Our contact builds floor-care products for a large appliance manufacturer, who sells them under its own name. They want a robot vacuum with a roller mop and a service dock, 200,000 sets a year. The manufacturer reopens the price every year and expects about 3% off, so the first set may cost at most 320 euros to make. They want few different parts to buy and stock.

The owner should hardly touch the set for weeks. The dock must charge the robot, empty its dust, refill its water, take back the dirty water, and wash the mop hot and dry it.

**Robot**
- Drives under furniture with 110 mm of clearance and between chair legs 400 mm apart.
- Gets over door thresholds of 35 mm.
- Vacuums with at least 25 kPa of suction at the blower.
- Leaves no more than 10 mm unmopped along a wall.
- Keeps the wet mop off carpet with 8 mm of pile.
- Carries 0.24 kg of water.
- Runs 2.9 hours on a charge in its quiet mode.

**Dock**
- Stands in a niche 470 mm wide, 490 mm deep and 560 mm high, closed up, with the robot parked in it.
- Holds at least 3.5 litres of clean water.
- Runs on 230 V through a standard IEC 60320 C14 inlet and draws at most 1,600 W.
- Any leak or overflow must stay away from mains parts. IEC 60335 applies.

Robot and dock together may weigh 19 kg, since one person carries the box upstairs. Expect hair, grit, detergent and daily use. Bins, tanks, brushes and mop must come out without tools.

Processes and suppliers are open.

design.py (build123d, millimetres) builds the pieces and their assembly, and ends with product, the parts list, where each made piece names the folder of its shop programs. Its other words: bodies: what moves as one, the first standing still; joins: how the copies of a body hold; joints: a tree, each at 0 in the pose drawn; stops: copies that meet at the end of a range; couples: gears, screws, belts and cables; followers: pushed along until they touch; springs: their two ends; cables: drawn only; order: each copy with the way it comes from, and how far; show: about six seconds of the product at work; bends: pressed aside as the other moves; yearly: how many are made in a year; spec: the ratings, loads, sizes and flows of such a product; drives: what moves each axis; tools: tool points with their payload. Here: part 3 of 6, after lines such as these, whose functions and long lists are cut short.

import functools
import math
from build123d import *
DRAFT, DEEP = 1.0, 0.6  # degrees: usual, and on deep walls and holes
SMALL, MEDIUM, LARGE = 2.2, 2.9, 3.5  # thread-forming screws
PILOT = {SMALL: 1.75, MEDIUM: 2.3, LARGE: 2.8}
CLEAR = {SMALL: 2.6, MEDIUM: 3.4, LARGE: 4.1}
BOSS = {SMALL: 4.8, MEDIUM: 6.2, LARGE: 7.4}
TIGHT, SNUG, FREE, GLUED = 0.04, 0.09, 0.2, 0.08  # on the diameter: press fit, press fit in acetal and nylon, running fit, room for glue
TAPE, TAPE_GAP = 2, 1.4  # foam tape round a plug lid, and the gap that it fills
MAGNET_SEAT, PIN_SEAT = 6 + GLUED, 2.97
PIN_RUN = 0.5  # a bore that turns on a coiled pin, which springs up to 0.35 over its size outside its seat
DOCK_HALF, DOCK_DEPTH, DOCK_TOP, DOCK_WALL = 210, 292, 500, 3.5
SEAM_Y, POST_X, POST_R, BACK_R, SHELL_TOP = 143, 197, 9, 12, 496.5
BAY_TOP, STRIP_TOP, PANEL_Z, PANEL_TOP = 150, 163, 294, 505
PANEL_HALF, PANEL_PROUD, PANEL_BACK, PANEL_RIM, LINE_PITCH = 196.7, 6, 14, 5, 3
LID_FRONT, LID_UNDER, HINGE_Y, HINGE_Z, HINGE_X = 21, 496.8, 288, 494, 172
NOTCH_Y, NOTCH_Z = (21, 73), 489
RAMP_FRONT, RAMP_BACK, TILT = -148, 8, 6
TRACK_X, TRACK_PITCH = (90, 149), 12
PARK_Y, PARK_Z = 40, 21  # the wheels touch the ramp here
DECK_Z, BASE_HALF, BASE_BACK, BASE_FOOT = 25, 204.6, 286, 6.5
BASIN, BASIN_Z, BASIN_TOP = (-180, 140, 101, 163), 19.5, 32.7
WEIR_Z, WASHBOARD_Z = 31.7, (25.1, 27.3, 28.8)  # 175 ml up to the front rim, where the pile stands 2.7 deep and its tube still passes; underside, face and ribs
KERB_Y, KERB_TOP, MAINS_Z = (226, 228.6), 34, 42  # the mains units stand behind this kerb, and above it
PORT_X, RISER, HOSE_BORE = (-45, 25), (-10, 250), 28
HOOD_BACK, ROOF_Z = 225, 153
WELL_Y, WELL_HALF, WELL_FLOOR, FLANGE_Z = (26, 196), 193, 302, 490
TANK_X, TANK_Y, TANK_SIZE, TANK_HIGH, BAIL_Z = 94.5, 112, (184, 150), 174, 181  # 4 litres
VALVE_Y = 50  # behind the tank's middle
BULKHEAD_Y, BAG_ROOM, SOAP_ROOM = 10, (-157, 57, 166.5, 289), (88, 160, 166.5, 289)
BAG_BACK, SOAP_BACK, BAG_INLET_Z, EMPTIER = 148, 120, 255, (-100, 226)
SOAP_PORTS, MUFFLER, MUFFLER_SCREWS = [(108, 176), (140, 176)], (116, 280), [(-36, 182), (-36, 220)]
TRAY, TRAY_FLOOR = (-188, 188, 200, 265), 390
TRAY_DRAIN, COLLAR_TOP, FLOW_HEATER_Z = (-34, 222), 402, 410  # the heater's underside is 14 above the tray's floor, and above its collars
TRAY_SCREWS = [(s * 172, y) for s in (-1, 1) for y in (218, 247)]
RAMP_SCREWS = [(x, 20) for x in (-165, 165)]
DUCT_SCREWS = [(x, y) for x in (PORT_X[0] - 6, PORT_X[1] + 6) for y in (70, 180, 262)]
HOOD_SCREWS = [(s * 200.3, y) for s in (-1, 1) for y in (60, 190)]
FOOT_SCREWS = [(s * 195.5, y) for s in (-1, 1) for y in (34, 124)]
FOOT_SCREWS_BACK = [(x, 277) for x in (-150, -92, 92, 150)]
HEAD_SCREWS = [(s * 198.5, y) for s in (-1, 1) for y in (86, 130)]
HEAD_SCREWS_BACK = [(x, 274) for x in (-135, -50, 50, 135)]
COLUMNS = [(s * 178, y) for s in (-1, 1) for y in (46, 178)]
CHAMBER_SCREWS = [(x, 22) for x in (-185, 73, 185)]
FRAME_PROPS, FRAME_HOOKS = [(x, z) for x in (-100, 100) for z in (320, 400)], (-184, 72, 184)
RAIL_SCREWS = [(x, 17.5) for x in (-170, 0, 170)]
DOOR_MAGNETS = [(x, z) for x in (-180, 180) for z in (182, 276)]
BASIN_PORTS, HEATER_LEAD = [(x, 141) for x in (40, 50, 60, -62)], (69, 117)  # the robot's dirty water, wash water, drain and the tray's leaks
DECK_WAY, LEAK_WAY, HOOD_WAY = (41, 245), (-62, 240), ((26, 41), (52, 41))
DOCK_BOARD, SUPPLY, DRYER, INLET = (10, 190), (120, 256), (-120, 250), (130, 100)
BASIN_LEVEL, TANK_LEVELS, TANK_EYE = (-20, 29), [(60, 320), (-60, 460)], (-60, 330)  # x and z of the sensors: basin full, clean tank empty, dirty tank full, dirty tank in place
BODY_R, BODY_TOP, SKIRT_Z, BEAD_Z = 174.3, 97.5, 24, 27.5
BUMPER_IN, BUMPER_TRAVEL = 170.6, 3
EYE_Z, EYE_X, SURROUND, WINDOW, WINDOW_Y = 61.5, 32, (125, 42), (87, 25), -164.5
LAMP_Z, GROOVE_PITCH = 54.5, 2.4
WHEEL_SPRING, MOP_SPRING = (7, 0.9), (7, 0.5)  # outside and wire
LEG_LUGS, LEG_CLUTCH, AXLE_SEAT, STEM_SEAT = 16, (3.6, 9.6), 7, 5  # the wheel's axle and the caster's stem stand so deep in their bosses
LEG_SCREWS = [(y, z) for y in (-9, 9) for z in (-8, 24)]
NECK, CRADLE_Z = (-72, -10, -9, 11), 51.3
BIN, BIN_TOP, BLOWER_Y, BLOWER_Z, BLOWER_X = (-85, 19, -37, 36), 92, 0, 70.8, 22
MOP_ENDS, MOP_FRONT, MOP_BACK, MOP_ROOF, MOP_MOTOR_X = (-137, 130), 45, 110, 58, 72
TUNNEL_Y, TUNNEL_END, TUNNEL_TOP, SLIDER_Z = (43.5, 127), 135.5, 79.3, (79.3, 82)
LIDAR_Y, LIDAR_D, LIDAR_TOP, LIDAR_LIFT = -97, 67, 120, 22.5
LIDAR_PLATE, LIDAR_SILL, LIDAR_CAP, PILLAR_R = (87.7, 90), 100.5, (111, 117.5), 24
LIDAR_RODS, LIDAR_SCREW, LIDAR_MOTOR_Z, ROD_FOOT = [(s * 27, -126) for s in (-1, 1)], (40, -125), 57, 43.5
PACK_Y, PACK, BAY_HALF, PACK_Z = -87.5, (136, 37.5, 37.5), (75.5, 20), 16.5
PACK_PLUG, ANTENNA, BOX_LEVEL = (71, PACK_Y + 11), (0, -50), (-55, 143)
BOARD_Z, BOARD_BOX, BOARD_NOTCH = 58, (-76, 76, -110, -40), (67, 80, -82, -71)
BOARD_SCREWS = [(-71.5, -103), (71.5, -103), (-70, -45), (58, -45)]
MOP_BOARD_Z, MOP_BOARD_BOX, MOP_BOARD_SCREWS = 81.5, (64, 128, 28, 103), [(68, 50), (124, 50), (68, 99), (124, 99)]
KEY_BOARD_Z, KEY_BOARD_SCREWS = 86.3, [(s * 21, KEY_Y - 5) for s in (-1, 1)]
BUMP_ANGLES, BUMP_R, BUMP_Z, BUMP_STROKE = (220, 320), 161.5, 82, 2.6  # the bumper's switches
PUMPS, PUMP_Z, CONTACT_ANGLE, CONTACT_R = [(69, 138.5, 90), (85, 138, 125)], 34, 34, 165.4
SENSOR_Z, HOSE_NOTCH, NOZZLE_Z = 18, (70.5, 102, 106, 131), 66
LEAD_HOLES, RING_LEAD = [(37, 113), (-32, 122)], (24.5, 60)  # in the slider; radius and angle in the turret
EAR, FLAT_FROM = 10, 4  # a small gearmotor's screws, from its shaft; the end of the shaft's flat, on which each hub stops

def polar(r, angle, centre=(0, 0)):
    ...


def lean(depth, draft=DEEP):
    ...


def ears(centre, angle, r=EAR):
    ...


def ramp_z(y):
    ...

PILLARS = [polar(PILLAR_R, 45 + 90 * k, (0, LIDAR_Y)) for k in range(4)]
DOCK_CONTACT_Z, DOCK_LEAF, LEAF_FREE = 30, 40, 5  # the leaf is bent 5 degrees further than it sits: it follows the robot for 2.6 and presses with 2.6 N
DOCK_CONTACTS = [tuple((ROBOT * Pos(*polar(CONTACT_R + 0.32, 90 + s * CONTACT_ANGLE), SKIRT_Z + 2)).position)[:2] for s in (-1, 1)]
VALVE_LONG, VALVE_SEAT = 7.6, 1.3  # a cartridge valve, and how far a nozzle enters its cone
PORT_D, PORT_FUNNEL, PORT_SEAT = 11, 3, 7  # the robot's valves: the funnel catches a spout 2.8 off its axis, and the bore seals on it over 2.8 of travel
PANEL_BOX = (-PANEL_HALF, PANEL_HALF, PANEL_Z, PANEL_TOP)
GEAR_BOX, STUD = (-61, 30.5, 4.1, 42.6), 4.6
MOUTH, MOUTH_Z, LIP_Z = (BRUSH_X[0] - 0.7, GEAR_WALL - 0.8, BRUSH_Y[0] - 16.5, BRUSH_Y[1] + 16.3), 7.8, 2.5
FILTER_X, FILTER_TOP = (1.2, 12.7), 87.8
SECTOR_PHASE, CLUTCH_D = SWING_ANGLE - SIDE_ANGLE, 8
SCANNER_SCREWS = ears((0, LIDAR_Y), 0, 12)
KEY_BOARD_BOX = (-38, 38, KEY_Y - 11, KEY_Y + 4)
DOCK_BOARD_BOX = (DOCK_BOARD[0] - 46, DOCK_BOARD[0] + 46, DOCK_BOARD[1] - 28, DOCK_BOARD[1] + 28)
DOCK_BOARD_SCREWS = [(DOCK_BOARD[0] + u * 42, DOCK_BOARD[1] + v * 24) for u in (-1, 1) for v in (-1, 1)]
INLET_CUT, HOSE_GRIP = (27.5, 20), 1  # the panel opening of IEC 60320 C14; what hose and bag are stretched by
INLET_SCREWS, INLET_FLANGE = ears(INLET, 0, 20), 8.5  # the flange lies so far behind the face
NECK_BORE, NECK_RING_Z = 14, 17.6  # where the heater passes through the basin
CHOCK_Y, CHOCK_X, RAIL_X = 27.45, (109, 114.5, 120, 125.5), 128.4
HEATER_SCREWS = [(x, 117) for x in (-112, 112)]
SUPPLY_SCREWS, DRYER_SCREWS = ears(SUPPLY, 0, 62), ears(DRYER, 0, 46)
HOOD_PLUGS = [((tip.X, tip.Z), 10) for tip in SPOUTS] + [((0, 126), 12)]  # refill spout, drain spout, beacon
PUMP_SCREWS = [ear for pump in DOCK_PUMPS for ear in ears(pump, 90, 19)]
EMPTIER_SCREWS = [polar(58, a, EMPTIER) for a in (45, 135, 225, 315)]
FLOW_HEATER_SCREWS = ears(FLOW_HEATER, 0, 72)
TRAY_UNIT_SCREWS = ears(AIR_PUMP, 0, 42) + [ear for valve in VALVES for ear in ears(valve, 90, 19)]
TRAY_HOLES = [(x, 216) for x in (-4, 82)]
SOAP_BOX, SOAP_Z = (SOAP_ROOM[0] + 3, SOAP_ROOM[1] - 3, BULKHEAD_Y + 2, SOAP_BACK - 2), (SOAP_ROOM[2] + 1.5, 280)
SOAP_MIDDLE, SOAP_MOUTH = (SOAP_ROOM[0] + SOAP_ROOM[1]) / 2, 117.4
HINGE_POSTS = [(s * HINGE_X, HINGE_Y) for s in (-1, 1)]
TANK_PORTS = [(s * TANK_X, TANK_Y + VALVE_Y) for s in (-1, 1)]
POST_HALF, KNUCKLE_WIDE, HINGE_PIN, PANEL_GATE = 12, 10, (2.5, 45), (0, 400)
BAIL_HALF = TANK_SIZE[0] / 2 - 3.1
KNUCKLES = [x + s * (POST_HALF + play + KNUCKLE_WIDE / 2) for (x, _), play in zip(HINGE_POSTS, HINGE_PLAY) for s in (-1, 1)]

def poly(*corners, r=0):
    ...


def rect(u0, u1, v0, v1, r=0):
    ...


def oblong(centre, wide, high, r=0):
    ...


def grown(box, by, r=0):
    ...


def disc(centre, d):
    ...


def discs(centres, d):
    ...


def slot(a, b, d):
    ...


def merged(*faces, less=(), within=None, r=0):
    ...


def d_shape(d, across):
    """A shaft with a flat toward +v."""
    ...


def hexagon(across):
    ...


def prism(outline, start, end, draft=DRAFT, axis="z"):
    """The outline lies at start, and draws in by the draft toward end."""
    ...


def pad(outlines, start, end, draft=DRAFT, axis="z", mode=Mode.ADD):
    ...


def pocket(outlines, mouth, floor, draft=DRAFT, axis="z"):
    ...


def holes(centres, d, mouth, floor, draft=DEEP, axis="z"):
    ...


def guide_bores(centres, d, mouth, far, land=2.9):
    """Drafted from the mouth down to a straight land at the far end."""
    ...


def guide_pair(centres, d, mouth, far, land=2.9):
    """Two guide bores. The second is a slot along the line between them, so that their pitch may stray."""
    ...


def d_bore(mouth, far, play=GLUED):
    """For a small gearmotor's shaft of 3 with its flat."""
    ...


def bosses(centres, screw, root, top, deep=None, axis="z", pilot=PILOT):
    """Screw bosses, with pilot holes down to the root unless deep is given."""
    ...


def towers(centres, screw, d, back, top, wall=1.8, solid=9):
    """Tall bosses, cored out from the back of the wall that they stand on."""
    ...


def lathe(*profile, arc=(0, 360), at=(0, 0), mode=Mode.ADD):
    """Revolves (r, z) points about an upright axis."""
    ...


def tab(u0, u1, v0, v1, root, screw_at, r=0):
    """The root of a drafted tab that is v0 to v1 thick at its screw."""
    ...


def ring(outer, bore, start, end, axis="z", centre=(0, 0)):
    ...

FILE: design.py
# ======== Robot: lidar turret


def make_turret_carriage():
    with BuildPart() as part:
        (low, top), centre = LIDAR_PLATE, (0, LIDAR_Y)
        # Plate, guide sleeves and nut
        web = poly((-24, -106), (-27, -128), (40, -127.5), (42, -123), (22, -104))
        pad(merged(disc(centre, 56), web, *discs(LIDAR_RODS + [LIDAR_SCREW], 8.2)), top, low, 0)
        pad(discs(LIDAR_RODS, 8), low, ROD_FOOT + LIDAR_LIFT)
        guide_pair(LIDAR_RODS, 4.1, ROD_FOOT + LIDAR_LIFT, top)
        pad(disc(LIDAR_SCREW, 7.6), low, 82)
        holes([LIDAR_SCREW], 3.5, top, 82)
        guide_bores([LIDAR_SCREW], 4, 82, 86)
        pad(disc(centre, 56), top, LIDAR_SILL, DEEP)
        holes([centre], 52, LIDAR_SILL, top)
        pad(discs(PILLARS, 6.7), top, LIDAR_SILL, DEEP)
        holes(PILLARS, 4.7, low, LIDAR_SILL - 1.8)
        holes(PILLARS, CLEAR[SMALL], LIDAR_SILL - 2, LIDAR_SILL)
        holes(SCANNER_SCREWS, 2.8, low, top)
        pocket(oblong((0, LIDAR_Y + 14), 11, 6, 1.5), low, top)  # the scanner's plug passes here
    return part.part


def make_turret_cage():
    with BuildPart() as part:
        low, top = LIDAR_CAP
        pad(disc((0, 0), LIDAR_D), top, low, DRAFT)
        holes([(0, 0)], LIDAR_D - 4, top, low + 2)
        pillars = [(x, y - LIDAR_Y) for x, y in PILLARS]
        pad(discs(pillars, 5), low, LIDAR_SILL, DEEP)
        holes(pillars, PILOT[SMALL], LIDAR_SILL, low + 2)
        holes([polar(*RING_LEAD)], 2.4, low + 2, low)  # the light's lead
    return part.part


def make_turret_window():
    """Black to the eye, clear to the lidar's infrared."""
    with BuildPart() as part:
        pad(disc((0, 0), 55.8), LIDAR_SILL, LIDAR_CAP[0] - 0.3, DEEP)
        holes([(0, 0)], 53.2, LIDAR_CAP[0], LIDAR_SILL)
    return part.part


def make_light_ring():
    with BuildPart() as part:
        r, seat = LIDAR_D / 2, LIDAR_CAP[1]
        lathe((r, seat), (r - 0.1, LIDAR_TOP - 0.5), (r - 0.6, LIDAR_TOP), (r - 3, LIDAR_TOP), (r - 3.05, LIDAR_TOP - 1.6), (r - 5, LIDAR_TOP - 1.6), (r - 5.05, seat - 1.5), (r - 2.1, seat - 1.5), (r - 2.05, seat))
    return part.part


def make_turret_cap():
    with BuildPart() as part:
        pad(disc((0, 0), LIDAR_D - 6.2), LIDAR_TOP - 1.6, LIDAR_TOP)
    return part.part


def board(box, screws, notches=(), thick=1.6):
    with BuildPart() as part:
        pad(merged(grown(box, 0, 2), less=[grown(notch, 0, 1) for notch in notches]), 0, thick, 0)
        holes(screws, 2.7, 0, thick, 0)
    return part.part


def make_main_board():
    return board(BOARD_BOX, BOARD_SCREWS, [BOARD_NOTCH])


def make_mop_board():
    return board(MOP_BOARD_BOX, MOP_BOARD_SCREWS)


def make_key_board():
    return board(KEY_BOARD_BOX, KEY_BOARD_SCREWS)


def make_dock_board():
    return board(DOCK_BOARD_BOX, DOCK_BOARD_SCREWS)


# ======== Dock


def slope(below, y0, y1):
    """The side view of all that lies over the ramp's plane, lowered by below."""
    return poly((y0, ramp_z(y0) - below), (y1, ramp_z(y1) - below), (y1, 80), (y0, 80))


def make_ramp():
    with BuildPart() as part:
        box = (-PANEL_HALF, PANEL_HALF, RAMP_FRONT, RAMP_BACK)
        pad(merged(grown(box, 0, 13), rect(-PANEL_HALF, PANEL_HALF, -100, RAMP_BACK)), 0, 20, DRAFT)
        pocket(slope(0, RAMP_FRONT - 5, RAMP_BACK + 5), -200, 200, 0, "x")
        # Hollow below, between ribs
        edges = (-193.5, -149, -120, -90, -45, -12, 12, 45, 90, 120, 149, 193.5)
        with BuildPart(mode=Mode.PRIVATE) as room:
            pad([rect(a + 0.9, b - 0.9, y0, y1) for a, b in zip(edges, edges[1:]) for y0, y1 in ((-122, -60.9), (-59.1, RAMP_BACK - 2.7))], 0, 20, DRAFT)
            pocket(slope(3.3, RAMP_FRONT, RAMP_BACK + 5), -200, 200, 0, "x")
        add(room.part, mode=Mode.SUBTRACT)
        # The ribbed wheel tracks
        for y in range(-134, RAMP_BACK - 9, TRACK_PITCH):
            groove = poly((y, ramp_z(y) + 0.2), (y + 0.6, ramp_z(y) - 0.9), (y + 8.2, ramp_z(y + 8.2) - 1.2), (y + 9, ramp_z(y + 9) + 0.2))
            for s in (-1, 1):
                pocket(groove, s * TRACK_X[0], s * TRACK_X[1], 0, "x")
        for x, y in RAMP_SCREWS:
            pad(rect(x - 7, x + 7, RAMP_BACK - 2, y + 6, 1), 0, 6, DRAFT)
        holes(RAMP_SCREWS, 8, 0, 3)
        holes(RAMP_SCREWS, CLEAR[LARGE], 3, 6)
    return part.part


def make_dock_base():
    with BuildPart() as part:
        box, wall, knee = (-BASE_HALF, BASE_HALF, RAMP_BACK + 0.3, BASE_BACK), DOCK_WALL, PARK_Y + (DECK_Z - PARK_Z) / lean(1, TILT)
        with BuildPart(mode=Mode.PRIVATE) as dip:
            pad(rect(-192, 192, -10, 200), 40, 10, DRAFT)
            pad(slope(0, -20, knee), -200, 200, 0, "x", Mode.INTERSECT)
        pad(grown(box, 0, 9), BASE_FOOT + 0.3, DECK_Z, DRAFT)
        add(dip.part, mode=Mode.SUBTRACT)
        with BuildPart(mode=Mode.PRIVATE) as room:
            pad(grown(box, -wall, 6), BASE_FOOT, DECK_Z - wall, DRAFT)
            pocket(merged(slope(wall, -20, knee), within=rect(-20, knee, 0, 80)), -195, 195, 0, "x")
            pocket(grown(BASIN, wall, 9), DECK_Z, BASIN_Z - wall, DRAFT)
        add(room.part, mode=Mode.SUBTRACT)
        # The basin that the mop is washed in. Should its sensor and pump fail, it spills over its lower front rim and down the ramp, away from the mains units
        pad(grown(BASIN, wall, 9), DECK_Z, BASIN_TOP, DRAFT)
        pocket(grown(BASIN, 0, 6), BASIN_TOP, BASIN_Z, DRAFT)
        pocket(rect(BASIN[0] + 7, BASIN[1] - 7, BASIN[2] - 5, BASIN[2] + 1), BASIN_TOP, WEIR_Z)
        pad([rect(-203, 203, *KERB_Y), oblong(DECK_WAY, 24.8, 26.8, 6.4), disc(LEAK_WAY, 13.8)], DECK_Z, KERB_TOP)
        # Ribs that stand on the floor, the dust duct, and bosses
        duct = (*PORT_X, 20, RISER[1] + 18)
        with BuildPart(mode=Mode.PRIVATE) as under:
            pad([rect(x - 1.4, x + 1.4, 11, BASE_BACK - 2) for x in (-182, -117, -75, 82, 117, 182)], DECK_Z - 1, 0, DEEP)
            pad([rect(a, b, y - 1.4, y + 1.4) for y in (40, 156, 232) for a, b in ((-182, -75), (82, 182))], DECK_Z - 1, 0, DEEP)
            pad(grown(duct, 2.6, 6), DECK_Z - 1, 5.5, DEEP)
            pad([slot((x, y), (x - math.copysign(5, x), y), 6.6) for x, y in DUCT_SCREWS], DECK_Z - 1, 5.5, DEEP)
            pocket(grown(duct, 0, 3.5), 5.5, DECK_Z, DEEP)
            for centres, z in ((RAMP_SCREWS, 6), (FOOT_SCREWS + FOOT_SCREWS_BACK, BASE_FOOT), (HOOD_SCREWS, 13)):
                pad(discs(centres, BOSS[LARGE]), DECK_Z - 1, z, DEEP)
            pocket(slope(1, -20, knee), -193, 193, 0, "x")
            pocket(grown(BASIN, 1, 7), DECK_Z, BASIN_Z - 1, 0)
        add(under.part)
        holes(DUCT_SCREWS, PILOT[MEDIUM], 5.5, 20)
        holes(RAMP_SCREWS, PILOT[LARGE], 6, 17)
        holes(FOOT_SCREWS + FOOT_SCREWS_BACK, PILOT[LARGE], BASE_FOOT, DECK_Z - 2.5)
        holes(HOOD_SCREWS, PILOT[LARGE], DECK_Z, 13)
        pocket(rect(PORT_X[0] + 1, PORT_X[1] - 1, 24, 56, 3), DECK_Z, 14)  # under the robot's brushes
        pocket(slope(1.3, 15, 67), MOUTH[0] + 0.4, MOUTH[1] + 0.5, 0, "x")  # their fins hang free here
        pad(disc(RISER, HOSE_BORE), DECK_Z, DECK_Z + 15, DEEP)
        holes([RISER], HOSE_BORE - 4.4, DECK_Z - wall - 1, DECK_Z + 15)
        holes(BASIN_PORTS, 6 + GLUED, BASIN_Z, BASIN_Z - wall, 0)
        holes([HEATER_LEAD], NECK_BORE + 0.04, BASIN_Z, BASIN_Z - wall)
        holes([HEATER_LEAD], NECK_BORE + 0.7, BASIN_Z, BASIN_Z - 0.7, 30)
        pocket([oblong(DECK_WAY, 20, 22, 4), disc(LEAK_WAY, 9)], KERB_TOP, DECK_Z - wall)
        # Chocks keep the robot on the slope, and rails steer its valves onto the spouts
        chock = poly(*((CHOCK_Y + y, ramp_z(CHOCK_Y + y) + z) for y, z in ((-10, -0.3), (2, -0.3), (0, 2.2), (-1.5, 2.2))))
        for x in (s * x for s in (-1, 1) for x in CHOCK_X):
            pad(chock, x - 1.1, x + 1.1, 0, "x")
        with BuildPart(mode=Mode.PRIVATE) as rails:
            pad([poly(*((s * (RAIL_X + x), y) for x, y in ((0, 24), (0, 60), (2.6, 60), (2.6, 24.6), (9.4, 10), (6.6, 10)))) for s in (-1, 1)], 15, 30)
            pad(slope(0.5, 0, 70), -200, 200, 0, "x", Mode.INTERSECT)
            pocket(slope(-5, 0, 70), -200, 200, 0, "x")
        add(rails.part)
        pad(discs(HEATER_SCREWS, 6.4), BASIN_Z - 1, 10, DEEP)
        holes(HEATER_SCREWS, PILOT[MEDIUM], BASIN_Z, 11.5)
        bosses(SUPPLY_SCREWS + DRYER_SCREWS, MEDIUM, DECK_Z, MAINS_Z)
        bosses(DOCK_CONTACTS, SMALL, DECK_Z, DOCK_CONTACT_Z, 7)
    return part.part


def make_port_seal():  # a soft wall round the emptying port, on which the brush housing comes down
    with BuildPart() as part:
        right, left, front, back = MOUTH
        wall = (right - 0.4, left + 1.8, front - 0.9, back + 0.3)
        pad(merged(rect(right - 7, left + 8.5, front - 6, back + 3.5, 3), less=[rect(right + 0.3, left + 0.6, front + 2.5, back - 3, 1)]), 0, 1.2, 0)
        pad(grown(wall, 1.8, 2.4), 1.2, MOUTH_Z + 0.3)
        pocket(grown(wall, -0.1, 0.6), MOUTH_Z + 0.3, 1.2)
        pocket(rect(right - 0.2, left + 0.5, back - 2, back + 5), MOUTH_Z + 1, LIP_Z + 0.3)  # under the lip
        pocket(rect(left + 0.9, left + 8, front - 5, GEAR_BOX[1] + 0.4), MOUTH_Z + 1, GEAR_BOX[2] + 0.3)  # under the gear case
    return part.part


def make_duct_cover():  # the suction draws it tight
    with BuildPart() as part:
        pad(rect(PORT_X[0] - 11, 80, 16, RISER[1] + 22, 5), 5.5, 3)  # over the hoses and the heater's leads too
        holes(DUCT_SCREWS, CLEAR[MEDIUM], 3, 5.5)
    return part.part


def make_washboard():  # it lies loose in the basin, strains what runs to the drain, and lifts out for rinsing
    with BuildPart() as part:
        (low, face, ribs), (right, left, front, back) = WASHBOARD_Z, BASIN
        pad(grown(BASIN, -0.6, 5.4), low, face)
        pad([oblong((x, y), 14, 2, 0.8) for x in (right + 16, -20, left - 16) for y in (front + 3, back - 3)], low, BASIN_Z)
        pad([Pos(x, 116) * Rot(0, 0, 25 if x < 0 else -25) * oblong((0, 0), 1.8, 30, 0.7) for x in range(-125, 126, 10) if abs(x) > 5], face, ribs, 2)
        pad(oblong((0, back - 4), 30, 2, 0.8), face, WEIR_Z)  # its grip
        pocket([slot((x, y), (x + 14, y), 1.1) for x in range(-165, 120, 22) for y in (136, 143, 150)], face, low)
    return part.part


def hood_windows():
    faces = [disc(at, d + GLUED) for at, d in HOOD_PLUGS] + [slot((x, 44), (x, 68), 4) for x in range(DRYER[0] - 24, DRYER[0] + 25, 8)]
    faces.append(slot(*HOOD_WAY, 7))  # leads pass here, above the kerb
    return [prism(face, HOOD_BACK + 1, HOOD_BACK - 6, 0, "y") for face in faces]


def make_bay_hood():
    with BuildPart() as part:
        outline = lambda w, front: merged(rect(-196.6 + w, 196.6 - w, -60, HOOD_BACK - w, 40 - w), within=rect(-200, 200, front, 300))
        pad(outline(0, -10), DECK_Z, ROOF_Z, DEEP)
        pocket(outline(DOCK_WALL, -15), DECK_Z, BAY_TOP, DEEP)
        pocket(rect(-200, 200, -30, 3.5), 0, 200, 0)
        pocket(rect(-35, 35, -5, BULKHEAD_Y - 0.2, 3), ROOF_Z, BAY_TOP)  # a fingertip pulls the matt panel here
        # Feet, columns and bosses
        pad([rect(math.copysign(195, x), math.copysign(BASE_HALF, x), y - 7, y + 7) for x, y in HOOD_SCREWS], DECK_Z, DECK_Z + 3)
        holes(HOOD_SCREWS, CLEAR[LARGE], DECK_Z + 3, DECK_Z)
        pad(discs(COLUMNS, 22), ROOF_Z, WELL_FLOOR - DOCK_WALL, DEEP)
        holes(COLUMNS, 17, BAY_TOP, WELL_FLOOR - DOCK_WALL - 2.8)
        pad(discs(COLUMNS, 7.4), WELL_FLOOR - DOCK_WALL - 2, WELL_FLOOR - DOCK_WALL - 12, DEEP)
        holes(COLUMNS, PILOT[LARGE], WELL_FLOOR - DOCK_WALL, WELL_FLOOR - DOCK_WALL - 12)
        bosses(CHAMBER_SCREWS, LARGE, ROOF_Z, ROOF_Z + 11, 12)
        bosses(PUMP_SCREWS, MEDIUM, ROOF_Z, ROOF_Z + 8, 9)
        bosses(DOCK_BOARD_SCREWS, SMALL, ROOF_Z, ROOF_Z + 6, 7)
        add(hood_windows(), mode=Mode.SUBTRACT)
    return part.part


def make_gloss_strip():
    with BuildPart() as part:
        pad(rect(-PANEL_HALF, PANEL_HALF, BAY_TOP, STRIP_TOP, 0.5), 3.5, 0, DRAFT, "y")
    return part.part


def make_bag_chamber():
    with BuildPart() as part:
        face, w = BULKHEAD_Y, DOCK_WALL
        pad(rect(-195, 195, ROOF_Z + 0.3, WELL_FLOOR - 9, 2), face, face + w, DRAFT, "y")
        for room, back in ((BAG_ROOM, BAG_BACK), (SOAP_ROOM, SOAP_BACK)):
            pad(grown(room, 3.2, 9.4), face + 1, back + w, DEEP, "y")
            pocket(grown(room, 0, 6.2), face, back, DEEP, "y")
        inlet = (RISER[0], BAG_INLET_Z)
        for end in (BAG_BACK + 18, BAG_BACK - 10):
            pad(disc(inlet, HOSE_BORE), BAG_BACK + 1, end, DEEP, "y")
        holes([inlet], HOSE_BORE - 4.2, BAG_BACK + 18, BAG_BACK - 10, axis="y")
        pocket([slot((EMPTIER[0] + x, EMPTIER[1] - 16), (EMPTIER[0] + x, EMPTIER[1] + 16), 6) for x in range(-20, 21, 10)], BAG_BACK, BAG_BACK + w, DRAFT, "y")
        bosses(EMPTIER_SCREWS, LARGE, BAG_BACK + w, BAG_BACK + w + 11, 12, "y")
        pad(discs(MUFFLER_SCREWS, BOSS[LARGE]), BAG_BACK, BAG_BACK - 9.5, DEEP, "y")
        holes(MUFFLER_SCREWS, PILOT[LARGE], BAG_BACK + w, BAG_BACK - 7.5, axis="y")
        holes(SOAP_PORTS, 8 + GLUED, SOAP_BACK, SOAP_BACK + w, 0, "y")
        pad(discs(DOOR_MAGNETS, 10), face, face - 2, DRAFT, "y")
        holes(DOOR_MAGNETS, MAGNET_SEAT, face - 2, face, 0, "y")
        pad([tab(x - 6, x + 6, ROOF_Z + 11, ROOF_Z + 14, face + w, y) for x, y in CHAMBER_SCREWS], face + w, 28, DEEP, "y")
        holes(CHAMBER_SCREWS, CLEAR[LARGE], ROOF_Z + 10, ROOF_Z + 15, 0)
    return part.part


def make_muffler():  # round the emptying blower
    with BuildPart() as part:
        (side, back), mouth = MUFFLER, BAG_BACK + DOCK_WALL
        pad(oblong(EMPTIER, side, side, 12), mouth, back, DEEP, "y")
        pad([slot((x - 9, z), (x, z), 9) for x, z in MUFFLER_SCREWS], mouth, mouth + 3, DRAFT, "y")
        pocket(oblong(EMPTIER, side - 2 * DOCK_WALL, side - 2 * DOCK_WALL, 12 - DOCK_WALL), mouth, back - DOCK_WALL, DEEP, "y")
        pocket([slot((EMPTIER[0] + x, EMPTIER[1] - 32), (EMPTIER[0] + x, EMPTIER[1] + 32), 6) for x in range(-40, 41, 10)], back, back - DOCK_WALL, DRAFT, "y")
        holes(MUFFLER_SCREWS, CLEAR[LARGE], mouth + 3, mouth, axis="y")
    return part.part


def make_valve_tray():  # a leak runs from here through a hose into the basin
    with BuildPart() as part:
        top = FLANGE_Z - 3
        pad(grown(TRAY, 0, 8), top, TRAY_FLOOR - DOCK_WALL, DEEP)
        pocket(grown(TRAY, -DOCK_WALL, 8 - DOCK_WALL), top, TRAY_FLOOR, DEEP)
        towers(TRAY_SCREWS, LARGE, 11.4, TRAY_FLOOR - DOCK_WALL, top, solid=11)
        bosses(TRAY_UNIT_SCREWS, MEDIUM, TRAY_FLOOR, TRAY_FLOOR + 8, 9)
        bosses(FLOW_HEATER_SCREWS, MEDIUM, TRAY_FLOOR, FLOW_HEATER_Z)
        pad([merged(disc((x, y), 23), rect(x - 6, x + 6, TRAY[2] + 3, y)) for x, y in TRAY_HOLES], TRAY_FLOOR, COLLAR_TOP)
        holes(TRAY_HOLES, 19, TRAY_FLOOR - DOCK_WALL, COLLAR_TOP)
        holes([TRAY_DRAIN], 6 + GLUED, TRAY_FLOOR, TRAY_FLOOR - DOCK_WALL, 0)
    return part.part


def make_bag_door():  # foam tape on its rim seals and holds it in the chamber's mouth
    with BuildPart() as part:
        face = BULKHEAD_Y
        pad(grown(BAG_ROOM, 2.5, 8.5), face, face - 3.3, DRAFT, "y")
        pad(grown(BAG_ROOM, -TAPE_GAP, 4.8), face, face + 8, DEEP, "y")
        pocket(grown(BAG_ROOM, -3.6, 2.6), face + 8, face, DEEP, "y")
        grips = [((BAG_ROOM[0] + BAG_ROOM[1]) / 2 + s * 16, 268) for s in (-1, 1)]
        pad([oblong(at, 26, 24, 6) for at in grips], face, face + 10, DRAFT, "y")
        pocket([oblong(at, 21.4, 19.4, 3.7) for at in grips], face - 3.3, face + 7.7, DRAFT, "y")
    return part.part


def soap_chambers(by):
    x0, x1, y0, y1 = SOAP_BOX
    return [grown((a, b, y0 + 2, y1 - 2), -by, 4 - by) for a, b in ((x0 + 2, SOAP_MIDDLE - 0.6), (SOAP_MIDDLE + 0.6, x1 - 2))]


def make_detergent_box():  # two chambers
    with BuildPart() as part:
        x0, x1, y0, y1 = SOAP_BOX
        pad(grown(SOAP_BOX, 0, 6), SOAP_Z[1], SOAP_Z[0], DEEP)
        pad(rect(SOAP_MIDDLE - 1.4, SOAP_MIDDLE + 1.4, DOCK_WALL + 0.5, y0 + 1.5), SOAP_Z[1], SOAP_Z[1] - 40, DEEP)  # its grip; the matt panel backs it
        pocket(soap_chambers(0), SOAP_Z[1], SOAP_Z[0] + 2, DEEP)
        holes(SOAP_PORTS, 8 + GLUED, y1 + 1, y1 - 5, 0, "y")
    return part.part


def make_detergent_lid():  # it lies loose, so that air gets in
    with BuildPart() as part:
        pad(grown(SOAP_BOX, 0, 6), SOAP_Z[1], SOAP_Z[1] + 2)
        pad(soap_chambers(0.3), SOAP_Z[1], SOAP_Z[1] - 3)
        pocket(soap_chambers(1.7), SOAP_Z[1] - 3, SOAP_Z[1])
    return part.part


def well_front(z):
    """Where the well's front wall stands at height z."""
    return WELL_Y[0] + lean(FLANGE_Z - 3 - z)


def well_back(z):
    return WELL_Y[1] - lean(FLANGE_Z - 3 - z)


def make_tank_well():
    with BuildPart() as part:
        w, under = DOCK_WALL, FLANGE_Z - 3
        tub = (-WELL_HALF, WELL_HALF, *WELL_Y)
        pad(merged(rect(-202.8, 202.8, PANEL_BACK + 0.4, 280, 3), *(rect(x - 24, x + 24, 270, DOCK_DEPTH - 0.2) for x, _ in HINGE_POSTS)), FLANGE_Z, under, 0)
        pocket([rect(x - 25, x + 25, HINGE_Y + 2, 300) for x, _ in HINGE_POSTS], FLANGE_Z, FLANGE_Z - 0.33, 0)  # the open lid stands here
        pad([rect(x + u - 1.1, x + u + 1.1, TRAY[3] + 1, HINGE_Y - 0.4) for x, _ in HINGE_POSTS for u in (-20, -10, 0, 10, 20)], under, under - 9)
        pad(grown(tub, 0, 14), under, WELL_FLOOR - w, DEEP)
        pad(discs(HEAD_SCREWS, 7.6), under, FLANGE_Z - 13, DEEP)
        pad(discs(HEAD_SCREWS_BACK, 9), under, HINGE_Z - 7.7)
        pocket(grown(tub, -w + 0.03, 11), FLANGE_Z, WELL_FLOOR, DEEP)
        holes(HEAD_SCREWS, PILOT[LARGE], FLANGE_Z, FLANGE_Z - 13)
        holes(HEAD_SCREWS_BACK + TRAY_SCREWS, CLEAR[LARGE], FLANGE_Z, under - 1)
        holes(RAIL_SCREWS, CLEAR[MEDIUM], under, FLANGE_Z)
        holes(COLUMNS, CLEAR[LARGE], WELL_FLOOR, WELL_FLOOR - w)
        holes(TANK_PORTS, 16 + GLUED, WELL_FLOOR, WELL_FLOOR - w, 0)
        # Pads and fences for the tanks, and the lid's hinge posts
        pad([rect(s * TANK_X + u - 1.2, s * TANK_X + u + 1.2, 60, 150) for s in (-1, 1) for u in (-60, 60)], WELL_FLOOR, WELL_FLOOR + 4)
        pad(rect(-1.4, 1.4, 50, 170), WELL_FLOOR, WELL_FLOOR + 14, DEEP)
        with BuildPart(mode=Mode.PRIVATE) as guides:
            ribs = [rect(s * TANK_X + u - 1.1, s * TANK_X + u + 1.1, *y) for s in (-1, 1) for u in (-40, 40) for y in ((29.5, 42), (182, 192.5))]
            pad(ribs + [rect(s * 182, s * 189.5, TANK_Y - 1.1, TANK_Y + 1.1) for s in (-1, 1)] + [rect(-8, 8, TANK_Y - 1.1, TANK_Y + 1.1)], WELL_FLOOR, WELL_FLOOR + 30, DEEP)
            for s in (-1, 1):
                pocket(Pos(s * TANK_X, TANK_Y) * tank_outline(1), WELL_FLOOR + 31, WELL_FLOOR - 1, DEEP)
                pocket(Pos(s * TANK_X, TANK_Y) * oblong((0, 0), TANK_SIZE[0] + 3, TANK_SIZE[1] + 12, 20), WELL_FLOOR + 31, WELL_FLOOR + 8, 20)
        add(guides.part)
        post = merged(disc((HINGE_Y, HINGE_Z), 4.8), rect(HINGE_Y - 3.4, HINGE_Y + 2.4, FLANGE_Z - 1, HINGE_Z), rect(HINGE_Y - 3.4, HINGE_Y, HINGE_Z, HINGE_Z + 2.4))
        for x, _ in HINGE_POSTS:
            pad(post, x - POST_HALF, x + POST_HALF, 0, "x")
        holes([(HINGE_Y, HINGE_Z)], HINGE_PIN[0], -190, 190, 0, "x")
        holes([TANK_EYE], 8 + GLUED, WELL_Y[1], WELL_Y[1] - 6, 0, "y")
    return part.part


def shell_tabs(screws, root, axis):
    """Tabs under the base and over the well's flange; the screws stand upright."""
    for centres, z in zip(screws, (BASE_FOOT - 3, FLANGE_Z)):
        for x, y in centres:
            u, at = (y, x) if axis == "x" else (x, y)
            pad(tab(u - 6, u + 6, z, z + 3, root, at), root, at - 6, DEEP, axis)
        holes(centres, CLEAR[LARGE], z - 1, z + 4, 0)


def make_right_side():
    with BuildPart() as part:
        out, inner = DOCK_HALF, DOCK_HALF - DOCK_WALL
        with BuildSketch() as plan:
            Polygon((POST_X, 0), (out, 0.15), (out, SEAM_Y - 0.25), (inner, SEAM_Y - 0.2), (inner, DOCK_WALL), (POST_X, DOCK_WALL - 0.15), align=None)
            fillet(plan.vertices().sort_by_distance((out, 0))[0], POST_R)
            fillet(plan.vertices().sort_by_distance((inner, DOCK_WALL))[0], POST_R - DOCK_WALL)
        extrude(amount=SHELL_TOP)
        # The finger notch under the lid
        backing = poly((inner + 1, NOTCH_Z - 3), (inner, NOTCH_Z - 3), (inner - 3.8, NOTCH_Z + 2.5), (inner - 3.8, SHELL_TOP), (inner + 1, SHELL_TOP))
        pad(backing, NOTCH_Y[0] - 2.5, NOTCH_Y[1] + 2.5, 0, "y")
        pocket(poly((out + 0.7, NOTCH_Z - 1), (out - 4.8, SHELL_TOP - 0.4), (out - 4.8, SHELL_TOP + 1), (out + 0.7, SHELL_TOP + 1)), *NOTCH_Y, 0, "y")
        # Ribs and tabs
        pad([rect(10, SEAM_Y - 3, z - 0.9, z + 0.9) for z in (70, 130, 200, 270, 340, 410)], inner + 0.5, inner - 6, DRAFT, "x")
        shell_tabs([[c for c in centres if c[0] > 0] for centres in (FOOT_SCREWS, HEAD_SCREWS)], inner + 0.5, "x")
    return part.part


def make_left_side():
    return mirror(make_right_side(), Plane.YZ)

def make_rear_shell():
    with BuildPart() as part:
        out, w, front = DOCK_HALF, DOCK_WALL, SEAM_Y + 0.2
        taper = lean(DOCK_DEPTH - front)
        with BuildSketch() as plan:
            for by, mode in ((0, Mode.ADD), (w, Mode.SUBTRACT)):
                with BuildSketch(mode=mode) as skin:
                    Polygon((by - out, front), (out - by, front), (out - by - taper, DOCK_DEPTH - by), (by + taper - out, DOCK_DEPTH - by), align=None)
                    fillet(skin.vertices().group_by(Axis.Y)[-1], BACK_R - by)
        extrude(amount=SHELL_TOP)
        pocket(rect(-205.5, 205.5, HINGE_Z - 7.5, 510), DOCK_DEPTH, 278, DRAFT, "y")
        back = DOCK_DEPTH - w
        pad([rect(-196, 196, z - 0.9, z + 0.9) for z in (130, 330, 410)], back + 0.5, back - 6, DRAFT, "y")
        pocket([slot((x, 190), (x, 260), 4) for x in range(-150, -49, 10)], DOCK_DEPTH, back, DRAFT, "y")
        pocket(oblong(INLET, *(size + 0.6 for size in INLET_CUT), 1.5), DOCK_DEPTH, back, DRAFT, "y")
        bosses(INLET_SCREWS, MEDIUM, back, DOCK_DEPTH - INLET_FLANGE, 7, "y")
        pad([tab(x - 6, x + 6, BASE_FOOT - 3, BASE_FOOT, back + 0.5, y) for x, y in FOOT_SCREWS_BACK], back + 0.5, 270, DEEP, "y")
        pad([tab(x - 6, x + 6, HINGE_Z - 17.5, HINGE_Z - 7.7, back + 0.5, y) for x, y in HEAD_SCREWS_BACK], back + 0.5, 267, DEEP, "y")
        pocket([rect(x - 3.6, x + 3.6, HINGE_Z - 14.1, HINGE_Z - 11.1) for x, _ in HEAD_SCREWS_BACK], 267, back, DEEP, "y")  # each screw grips in both walls of its box
        holes(FOOT_SCREWS_BACK, CLEAR[LARGE], 2, 8, 0)
        holes(HEAD_SCREWS_BACK, PILOT[LARGE], HINGE_Z - 19, HINGE_Z - 6, 0)
    return part.part


def cabinet_plan():
    with BuildSketch(mode=Mode.PRIVATE) as plan:
        back = DOCK_HALF - lean(DOCK_DEPTH - SEAM_Y)
        Polygon((-DOCK_HALF, 0), (DOCK_HALF, 0), (DOCK_HALF, SEAM_Y), (back, DOCK_DEPTH), (-back, DOCK_DEPTH), (-DOCK_HALF, SEAM_Y), align=None)
        fillet(plan.vertices().group_by(Axis.Y)[0], POST_R)
        fillet(plan.vertices().group_by(Axis.Y)[-1], BACK_R)
    return plan.face()


def make_dock_lid():
    with BuildPart() as part:
        pad(merged(cabinet_plan(), within=rect(-220, 220, LID_FRONT, 300)), LID_UNDER, DOCK_TOP)
        # Ribs and hinge knuckles
        pad([rect(x - 0.9, x + 0.9, 34, 262) for x in (-170, -90, 0, 90, 170)] + [rect(-170, 170, y - 0.9, y + 0.9) for y in (35, 150, 261)], LID_UNDER, LID_UNDER - 3)
        knuckle = merged(disc((HINGE_Y, HINGE_Z), 6.4), rect(HINGE_Y - 3.2, HINGE_Y + 3.2, HINGE_Z, LID_UNDER + 1))
        pad([rect(x - 1, x + 1, 225, HINGE_Y - 2) for x in KNUCKLES], LID_UNDER, LID_UNDER - 5.5)
        for x in KNUCKLES:
            pad(knuckle, x - KNUCKLE_WIDE / 2, x + KNUCKLE_WIDE / 2, 0, "x")
        holes([(HINGE_Y, HINGE_Z)], HINGE_PIN[0] + PIN_RUN, -200, 200, 0, "x")
    return part.part


def make_top_rail():
    with BuildPart() as part:
        pad(merged(cabinet_plan(), less=[rect(-POST_X, POST_X, -5, PANEL_BACK + 0.2)], within=rect(-220, 220, -5, LID_FRONT - 0.5)), LID_UNDER, DOCK_TOP)
        pad(discs(RAIL_SCREWS, 5.8), LID_UNDER, FLANGE_Z, DEEP)
        holes(RAIL_SCREWS, PILOT[MEDIUM], FLANGE_Z, LID_UNDER + 1.5)
    return part.part


def make_panel_frame():
    with BuildPart() as part:
        front = -PANEL_PROUD
        pad(grown(PANEL_BOX, 0, 1.5), PANEL_BACK, front + 2, DEEP, "y")
        pad(grown(PANEL_BOX, -lean(PANEL_BACK - front - 2), 1.3), front + 2, front, 30, "y")  # the bright bevel
        pocket(grown(PANEL_BOX, -PANEL_RIM + 0.2, 1), front, front + 2.6, DRAFT, "y")
        pocket(grown(PANEL_BOX, -2.8, 1), PANEL_BACK, front + 5, DEEP, "y")
        holes([PANEL_GATE], 10, front + 2, front + 6, axis="y")  # clears the lined panel's gate
        # The rail's screws hold its tabs under the well's flange, its hooks drop behind the bulkhead, and its props stand on the well
        pad([tab(x - 6, x + 6, FLANGE_Z - 6, FLANGE_Z - 3.04, front + 5, y) for x, y in RAIL_SCREWS], front + 5, 23, DEEP, "y")
        pocket(rect(-190, 190, FLANGE_Z - 3, FLANGE_Z), PANEL_BACK, 24, 0, "y")
        holes(RAIL_SCREWS, CLEAR[MEDIUM], FLANGE_Z - 7, FLANGE_Z - 2, 0)
        pad([rect(x - 6, x + 6, PANEL_Z - 6, PANEL_Z + 2.6) for x in FRAME_HOOKS], PANEL_BACK, PANEL_BACK + 2.6, DRAFT, "y")
        for x, z in FRAME_PROPS:
            pad(oblong((x, z), 2.4, 16), front + 5, well_front(z + 8) - 0.3, DEEP, "y")
    return part.part


def make_lined_panel():
    with BuildPart() as part:
        front, half = -PANEL_PROUD, PANEL_HALF - PANEL_RIM
        count = int((half - 2) / LINE_PITCH)
        lines = [(k * LINE_PITCH + u, front + v) for k in range(-count, count + 1) for u, v in ((-0.7, 0), (0, 0.4), (0.7, 0))]
        pad(poly((half, front + 2.6), (-half, front + 2.6), (0.05 - half, front), *lines, (half - 0.05, front)), PANEL_Z + PANEL_RIM, PANEL_TOP - PANEL_RIM, 0)
    return part.part


def make_matt_panel():
    with BuildPart() as part:
        box = (-PANEL_HALF, PANEL_HALF, STRIP_TOP + 0.3, PANEL_Z - 0.8)
        pad(grown(box, 0, 1), 6.5, 0, DRAFT, "y")
        pad(rect(-190, 190, ROOF_Z + 0.2, STRIP_TOP + 2, 1), 6.5, DOCK_WALL, DRAFT, "y")  # carries the gloss strip
        pocket(grown(box, -2.6, 0.6), 6.5, DOCK_WALL, DRAFT, "y")
        pad(discs(DOOR_MAGNETS, 9.6), DOCK_WALL, BULKHEAD_Y - 2, DRAFT, "y")
        holes(DOOR_MAGNETS, MAGNET_SEAT, BULKHEAD_Y - 2, BULKHEAD_Y - 4, 0, "y")
        holes(DOOR_MAGNETS, 4.6, BULKHEAD_Y - 4, DOCK_WALL, axis="y")
    return part.part


def tank_outline(by=0):
    return oblong((0, 0), TANK_SIZE[0] - 2 * by, TANK_SIZE[1] - 2 * by, 16 - by)


def make_tank():
    with BuildPart() as part:
        half = TANK_SIZE[0] / 2
        pad(tank_outline(), TANK_HIGH, 0, DEEP)
        pocket(tank_outline(2.8), TANK_HIGH, 2.8, DEEP)
        pad([rect(s * half, s * (half - 2.8), -7, 7) for s in (-1, 1)], TANK_HIGH, BAIL_Z + 4.5)
        holes([(0, BAIL_Z)], 4 + FREE, -100, 100, 0, "x")
        holes([(0, VALVE_Y)], 12 + GLUED, 0, 2.8, 0)
    return part.part


def make_tank_lid():
    with BuildPart() as part:
        half = TANK_SIZE[0] / 2
        pad(merged(tank_outline(), less=[rect(s * (half - 3.1), s * 100, -7.4, 7.4) for s in (-1, 1)]), TANK_HIGH, TANK_HIGH + 2.5, 0)
        pad(tank_outline(3.15), TANK_HIGH, TANK_HIGH - 6, DEEP)
        pocket(tank_outline(5), TANK_HIGH - 6, TANK_HIGH, DEEP)
    return part.part


def make_tank_handle():
    with BuildPart() as part:
        half, high = BAIL_HALF, BAIL_Z - TANK_HIGH - 2.5
        bow = lambda by, front, back, r: merged(rect(by - half, half - by, front, 40, r), within=rect(-100, 100, -100, back))
        pad(bow(0, -62, 3.4, 16), -high, 2.6, DEEP)
        pocket(bow(4, -48, 20, 2), 2.6, -high, DEEP)
        pocket(bow(2.2, -59.8, -50, 13.8), -high, 0.2, DRAFT)  # the grip is a channel
        pad([rect(s * (half - 8), s * (half - 3), -3.4, 3.4) for s in (-1, 1)], -high, 2.6, DEEP)  # for the pivot screws, whose heads keep the bail in the tank's ears
        pocket(poly((0, -high), (4, -high), (4, 2.3 - high)), -100, 100, 0, "x")
        holes([(0, 0)], PILOT[MEDIUM], -100, 100, 0, "x")
    return part.part


# ======== Bought pieces. A motor's shaft leaves its face at z = 0 toward +z


def pan_screw(d, long, head, high, point):
    with BuildPart() as part:
        lathe((0, -long), (d / 2 - point * 0.5, -long), (d / 2, point - long), (d / 2, 0), (head / 2, 0), (head / 2, 0.55 * high), (0.33 * head, high), (0, high))
        pocket([oblong((0, 0), 0.55 * head, 0.14 * head), oblong((0, 0), 0.14 * head, 0.55 * head)], high, 0.45 * high, 0)
    return part.part


def tapping(d, long):
    return pan_screw(d, long, 1.9 * d, 0.83 * d, 0.8 * d)


def machine_screw(d, long):
    return pan_screw(d, long, 5.6 if d == 3 else 2 * d, 0.8 * d + 0.1 * (d < 3), 0.12 * d)


THREAD_LONG = 6.5


def shoulder_screw(d, long, head=2.5):
    with BuildPart() as part:
        lathe((0, -THREAD_LONG), (0.9, -THREAD_LONG), (MEDIUM / 2, 1 - THREAD_LONG), (MEDIUM / 2, 0), (d / 2, 0), (d / 2, long), (4, long), (4, long + head - 0.5), (3.5, long + head), (0, long + head))
        pocket(hexagon(2.5), long + head, long + head - 1.8, 0)
    return part.part


def make_washer_screw():
    with BuildPart() as part:
        lathe((0, -7), (0.8, -7), (MEDIUM / 2, -5.8), (MEDIUM / 2, 0), (4.2, 0), (4.2, 0.6), (2.6, 0.7), (2, 1.4), (0, 1.4))
        pocket([oblong((0, 0), 2.8, 0.7), oblong((0, 0), 0.7, 2.8)], 1.4, 0.3, 0)
    return part.part


def dowel(d, long):
    with BuildPart() as part:
        c = d / 10
        lathe((0, 0), (d / 2 - c, 0), (d / 2, c), (d / 2, long - c), (d / 2 - c, long), (0, long))
    return part.part


def knurled_pin(d, long, knurl):
    with BuildPart() as part:
        add(dowel(d, long))
        # The crests stand 0.1 proud and cut into their seat; they are drawn at the pin's size
        pocket([Rot(0, 0, 30 * k) * poly((d / 2 - 0.15, 0), (d / 2 + 0.15, -0.3), (d / 2 + 0.15, 0.3)) for k in range(12)], 0, knurl, 0)
    return part.part


def make_leg_pin():
    with BuildPart() as part:
        step, head = LEG_CLUTCH[0] - 0.1, LEG_CLUTCH[1] + 0.1
        add(knurled_pin(3, head, step))
        lathe((0, step), (2, step), (2, head), (3.5, head), (3.5, head + 0.8), (0, head + 0.8))
    return part.part


def spring_pin(d, long):
    """As it is squeezed in a seat of its size."""
    r = (d + TIGHT) / 2
    return turned((0.3 * d, 0), (0.45 * d, 0), (r, 0.2 * d), (r, long - 0.2 * d), (0.45 * d, long), (0.3 * d, long))


def tape(outer, inner, start, end, axis="z"):
    with BuildPart() as part:
        pad(merged(outer, less=[inner]), start, end, 0, axis)
    return part.part


def tube(outer, bore, low, high):
    with BuildPart() as part:
        if bore:
            ring(outer, bore, low, high)
        else:
            pad(disc((0, 0), outer), low, high, 0)
    return part.part


def make_wheel_spring():
    return tube(WHEEL_SPRING[0], WHEEL_SPRING[0] - 2 * WHEEL_SPRING[1], 0, SPRING_LONG)


def make_mop_spring():
    return tube(MOP_SPRING[0], MOP_SPRING[0] - 2 * MOP_SPRING[1], 0, SLIDER_Z[0] - MOP_ROOF)


def small_gearmotor(foot=False, sealed=False):
    """N20 with a Hall encoder, on a flange or on a foot. The sealed kind has a welded jacket, a lip seal and a potted lead."""
    with BuildPart() as part:
        if sealed:
            pad(oblong((0, 0), 13.6, 11.6, 1.5), 0, -27.5, 0)
        pad(oblong((0, 0), 12, 10), 0, -9, 0)
        pad(merged(disc((0, 0), 12), within=oblong((0, 0), 14, 10)), -9, -24, 0)
        pad(disc((0, 0), 9), -24, -27.5, 0)
        if foot:
            pad(slot((-EAR, -10), (EAR, -10), 5), 3.5, 5, 0, "y")
            holes(ears((0, -10), 0), CLEAR[SMALL], 3, 6, 0, "y")
        else:
            pad(slot((-EAR, 0), (EAR, 0), 5), 0, -1, 0)
            holes(ears((0, 0), 0), CLEAR[SMALL], 0, -1, 0)
        holes([(0, 0)], 3.06, 0, -8, 0)
    return part.part


def output_shaft(d, across, long, inside=8, flat=FLAT_FROM):
    with BuildPart() as part:
        pad(disc((0, 0), d), -inside, flat if across else long, 0)
        if across:
            pad(d_shape(d, across), flat, long, 0)
    return part.part


def can_motor(d, long, boss, shaft):
    """A round motor or gearmotor with two M3 holes 17 apart, and an encoder on its tail."""
    with BuildPart() as part:
        lathe((0, 2), (boss / 2, 2), (boss / 2, 0), (d / 2 - 0.5, 0), (d / 2, -0.5), (d / 2, -long), (7, -long), (7, -long - 2), (11, -long - 2), (11, -long - 5), (0, -long - 5))
        holes(ears((0, 0), 0, 8.5), 3, 0, -4, 0)
        holes([(0, 0)], shaft + 0.06, 2, -20, 0)
    return part.part


def make_leg_motor():
    with BuildPart() as part:
        pad(rect(-16, 16, -12, 34, 3), 0, -21, 0)
        pad(disc((0, -12.4), 24.4), 34, 58, 0, "y")
        holes(LEG_SCREWS, 3, 0, -5, 0)
        holes([(0, 0)], 6.06, 0, -18, 0)
    return part.part


def make_scanner_base():
    with BuildPart() as part:
        pad(disc((0, 0), 41), 0, 10, 0)
        holes(ears((0, 0), 0, 12), 2.5, 0, 4, 0)
        holes([(0, 0)], 10.06, 10, 2, 0)
    return part.part


def make_scanner_head():
    with BuildPart() as part:
        lathe((0, 2), (5, 2), (5, 10.4), (19.5, 10.4), (19.5, 19), (18, 20.4), (0, 20.4))
        holes([(-6, 15), (6, 15)], 6.5, -20, -16.5, 0, "y")
    return part.part


def eared(outline, low, high, lugs, thick=1.2, screw=SMALL, nozzles=()):
    """A unit's case, with lugs on z = 0 and hose barbs on top."""
    with BuildPart() as part:
        pad(outline, low, high, 0)
        for centre in nozzles:
            lathe((1.2, high), (1.9, high), (1.9, high + 3), (2.4, high + 3), (1.7, high + 6), (1.2, high + 6), at=centre)
        pad([slot(tuple(outline.center())[:2], lug, 2.3 * screw) for lug in lugs], 0, thick, 0)
        holes(lugs, CLEAR[screw], 0, thick, 0)
    return part.part


def make_blower():
    with BuildPart() as part:
        lathe((9, -2.4), (13, -2.4), (13, -1), (18.5, -1), (18.5, 30), (16, 34), (16, 58), (13, 58), (13, 54), (0, 54), (0, 6), (9, 6))
        pad(rect(-28, 28, 25, 35, 2), -6, -3.5, 0, "y")
        holes([(s * 24, 30) for s in (-1, 1)], CLEAR[MEDIUM], -7, -3, 0, "y")
    return part.part


def make_battery():
    with BuildPart() as part:
        pad(oblong((0, 0), *PACK[:2], 3), 0, PACK[2], 0)
        x, y = PACK_PLUG[0], PACK_PLUG[1] - PACK_Y
        pad(rect(PACK[0] / 2 - 1, x + 3, y - 5, y + 4.7), 20, PACK[2] - 2, 0)  # its socket, open upward
        pocket([oblong((x, y + v), 4.2, 1) for v in PACK_BLADES], PACK[2] - 2, PACK[2] - 9, 0)
    return part.part


PACK_BLADES = (-2.8, 0, 2.8)  # plus, thermistor, minus


def make_pack_plug():
    """Its flange lies under the bay's roof, at z = 0."""
    with BuildPart() as part:
        pad(oblong((0, 0), 6 - GLUED, 9 - GLUED, 1.5), 0, 3.5, 0)
        pad(oblong((0.6, -0.3), 5.6, 11, 1), 0, -2, 0)
        pad([oblong((0, v), 4, 1) for v in PACK_BLADES], -2, -8.5, 0)
    return part.part


def make_bumper_switch():
    with BuildPart() as part:
        add(eared(oblong((0, 0), 12, 10, 1), -3.4, 3.6, ears((0, 0), 90, 9.5)))
        holes([(0, 0)], 4.06, 5, 4 - BUMP_STROKE, 0, "x")
        holes([(0, 0)], 3.06, 6, 5, 0, "x")
    return part.part


def make_bumper_plunger():
    """Along z. The switch's own spring holds it out."""
    tip = BUMPER_IN + lean(BUMP_Z - SKIRT_Z) - BUMP_R - 0.03
    return turned((0, 4), (2, 4), (2, 5), (1.5, 5), (1.5, tip - 0.9), (0.4, tip), (0, tip))


def make_slip_clutch():
    with BuildPart() as part:
        pad(disc((0, 0), CLUTCH_D), 0, 6, 0)
        d_bore(0, 6)
    return part.part


def block(box, low, high, r=0):
    with BuildPart() as part:
        pad(grown(box, 0, r), low, high, 0)
    return part.part


def make_filter():
    with BuildPart() as part:
        front, back = FILTER_X
        pad(rect(front + 0.05, back - 0.05, BIN[2] + 2.4, BIN[3] - 2.4, 1), CRADLE_Z + 1.8, FILTER_TOP, 0)
        pocket([poly((front, y - 1.5), (front, y + 1.5), (back - 2.5, y)) for y in range(-28, 29, 4)], CRADLE_Z + 4, FILTER_TOP - 2.5, 0)
    return part.part


def make_camera():
    with BuildPart() as part:
        pad(oblong((0, 0), 25, 15, 1), -1.2, 0, 0)
        lathe((0, 0), (6.5, 0), (6.5, 11.6), (5, 11.6), (4.6, 10.8), (2.5, 11.4), (0, 11.6))
        holes(ears((0, 0), 0, 9.7), CLEAR[SMALL], -1.2, 0, 0)
    return part.part


def make_lamp():
    with BuildPart() as part:
        drop = LAMP_Z - EYE_Z
        pad(rect(-15, 15, drop - 3, 5, 1), 0, 1.6, 0)
        pad(disc((0, 0), 6), 0, -4, 0)
        pad([disc((0, 0), 4.8), slot((-11.5, drop), (11.5, drop), 3.4)], 1.6, 8.3, 0)
    return part.part


def make_elbow(stem=2.5, drips=False):
    """The water leaves through the stem, or drips from the other side."""
    with BuildPart() as part:
        pad(oblong((0, 0), 6, 6, 1), 0, 4.5, 0)
        pad(disc((0, 0), 4), 0, -stem, 0)
        pad(disc((0, 2.25), 3), 2, 7, 0, "x")
        holes([(0, 0)], 2, *((4.5, 1.3) if drips else (-stem, 3.2)), 0)
        holes([(0, 2.25)], 1.8, 7, 0, 0, "x")
    return part.part


def make_basin_elbow():
    with BuildPart() as part:
        pad(oblong((0, 0), 8, 8, 1), 0, 6.5, 0)
        pad(disc((0, 0), 6), 0, -DOCK_WALL, 0)
        pad(disc((0, 3.5), 4), 3, 9, 0, "x")
        holes([(0, 0)], 4, -DOCK_WALL, 5.2, 0)
        holes([(0, 3.5)], 2.8, 9, 0, 0, "x")
    return part.part


def nozzle(neck, reach):
    """A bulkhead nozzle, whose soft tip bends into the funnel of a cartridge valve."""
    r = neck / 2
    return turned((1.2, -8), (2, -8), (2, -2), (r + 2, -2), (r + 2, 0), (r, 0), (r, 4), (2.5, 5.5), (2.5, reach - 1.2), (1.7, reach), (1.2, reach))


def make_cartridge_valve():
    return turned((1.3, -VALVE_LONG), (4, -VALVE_LONG), (4, 0), (2.6, 0), (1.3, -1.6))


def make_port_valve():
    return turned((1.3, -11), (PORT_D / 2, -11), (PORT_D / 2, 0), (4.5, 0), (2.45, -PORT_FUNNEL), (2.45, -9), (1.3, -9))


def make_water_pump():
    """One nozzle on top, and one at the side toward the mop."""
    with BuildPart() as part:
        add(eared(disc((0, 0), 15), 0, 36, [(12, 0)]))
        pad(disc((-3.5, 0), 3), 36, 39, 0)
        pad(disc((0, NOZZLE_Z - PUMP_Z), 3), -7, -10, 0, "x")
    return part.part


def turned(*profile):
    with BuildPart() as part:
        lathe(*profile)
    return part.part


def make_tank_socket():
    with BuildPart() as part:
        lathe((0, -15), (3, -15), (3, -9), (8, -9), (8, 0), (10, 0), (10, 1.5), (7.3, 1.5), (6.1, 0.3), (6.1, -7), (1.2, -7), (1.2, -13.5), (0, -13.5))
        pad(disc((0, -12.5), 4), 2, 7.6, 0, "x")
        holes([(0, -12.5)], 1.8, 7.6, 0, 0, "x")
    return part.part


def make_dust_hose():
    with BuildPart() as part:
        (x, y), bend = RISER, 40
        with BuildLine(Plane.YZ.offset(x)) as path:
            FilletPolyline((y, DECK_Z + 2), (y, BAG_INLET_Z), (BAG_BACK + 5, BAG_INLET_Z), radius=bend)
        sweep(Pos(0, 0, DECK_Z + 2) * merged(disc(RISER, HOSE_BORE + 4), less=[disc(RISER, HOSE_BORE - HOSE_GRIP)]), path.line)
    return part.part


def make_dust_bag():
    with BuildPart() as part:
        inlet = (RISER[0], BAG_INLET_Z)
        pad(grown(BAG_ROOM, -1.6, 8), 22, BAG_BACK - 11, 0, "y")
        pad(oblong(inlet, 60, 50, 4), BAG_BACK - 11, BAG_BACK - 5, 0, "y")
        pocket(grown(BAG_ROOM, -2.6, 7), 23, BAG_BACK - 12, 0, "y")
        holes([inlet], HOSE_BORE - HOSE_GRIP, BAG_BACK - 13, BAG_BACK, 0, "y")
    return part.part
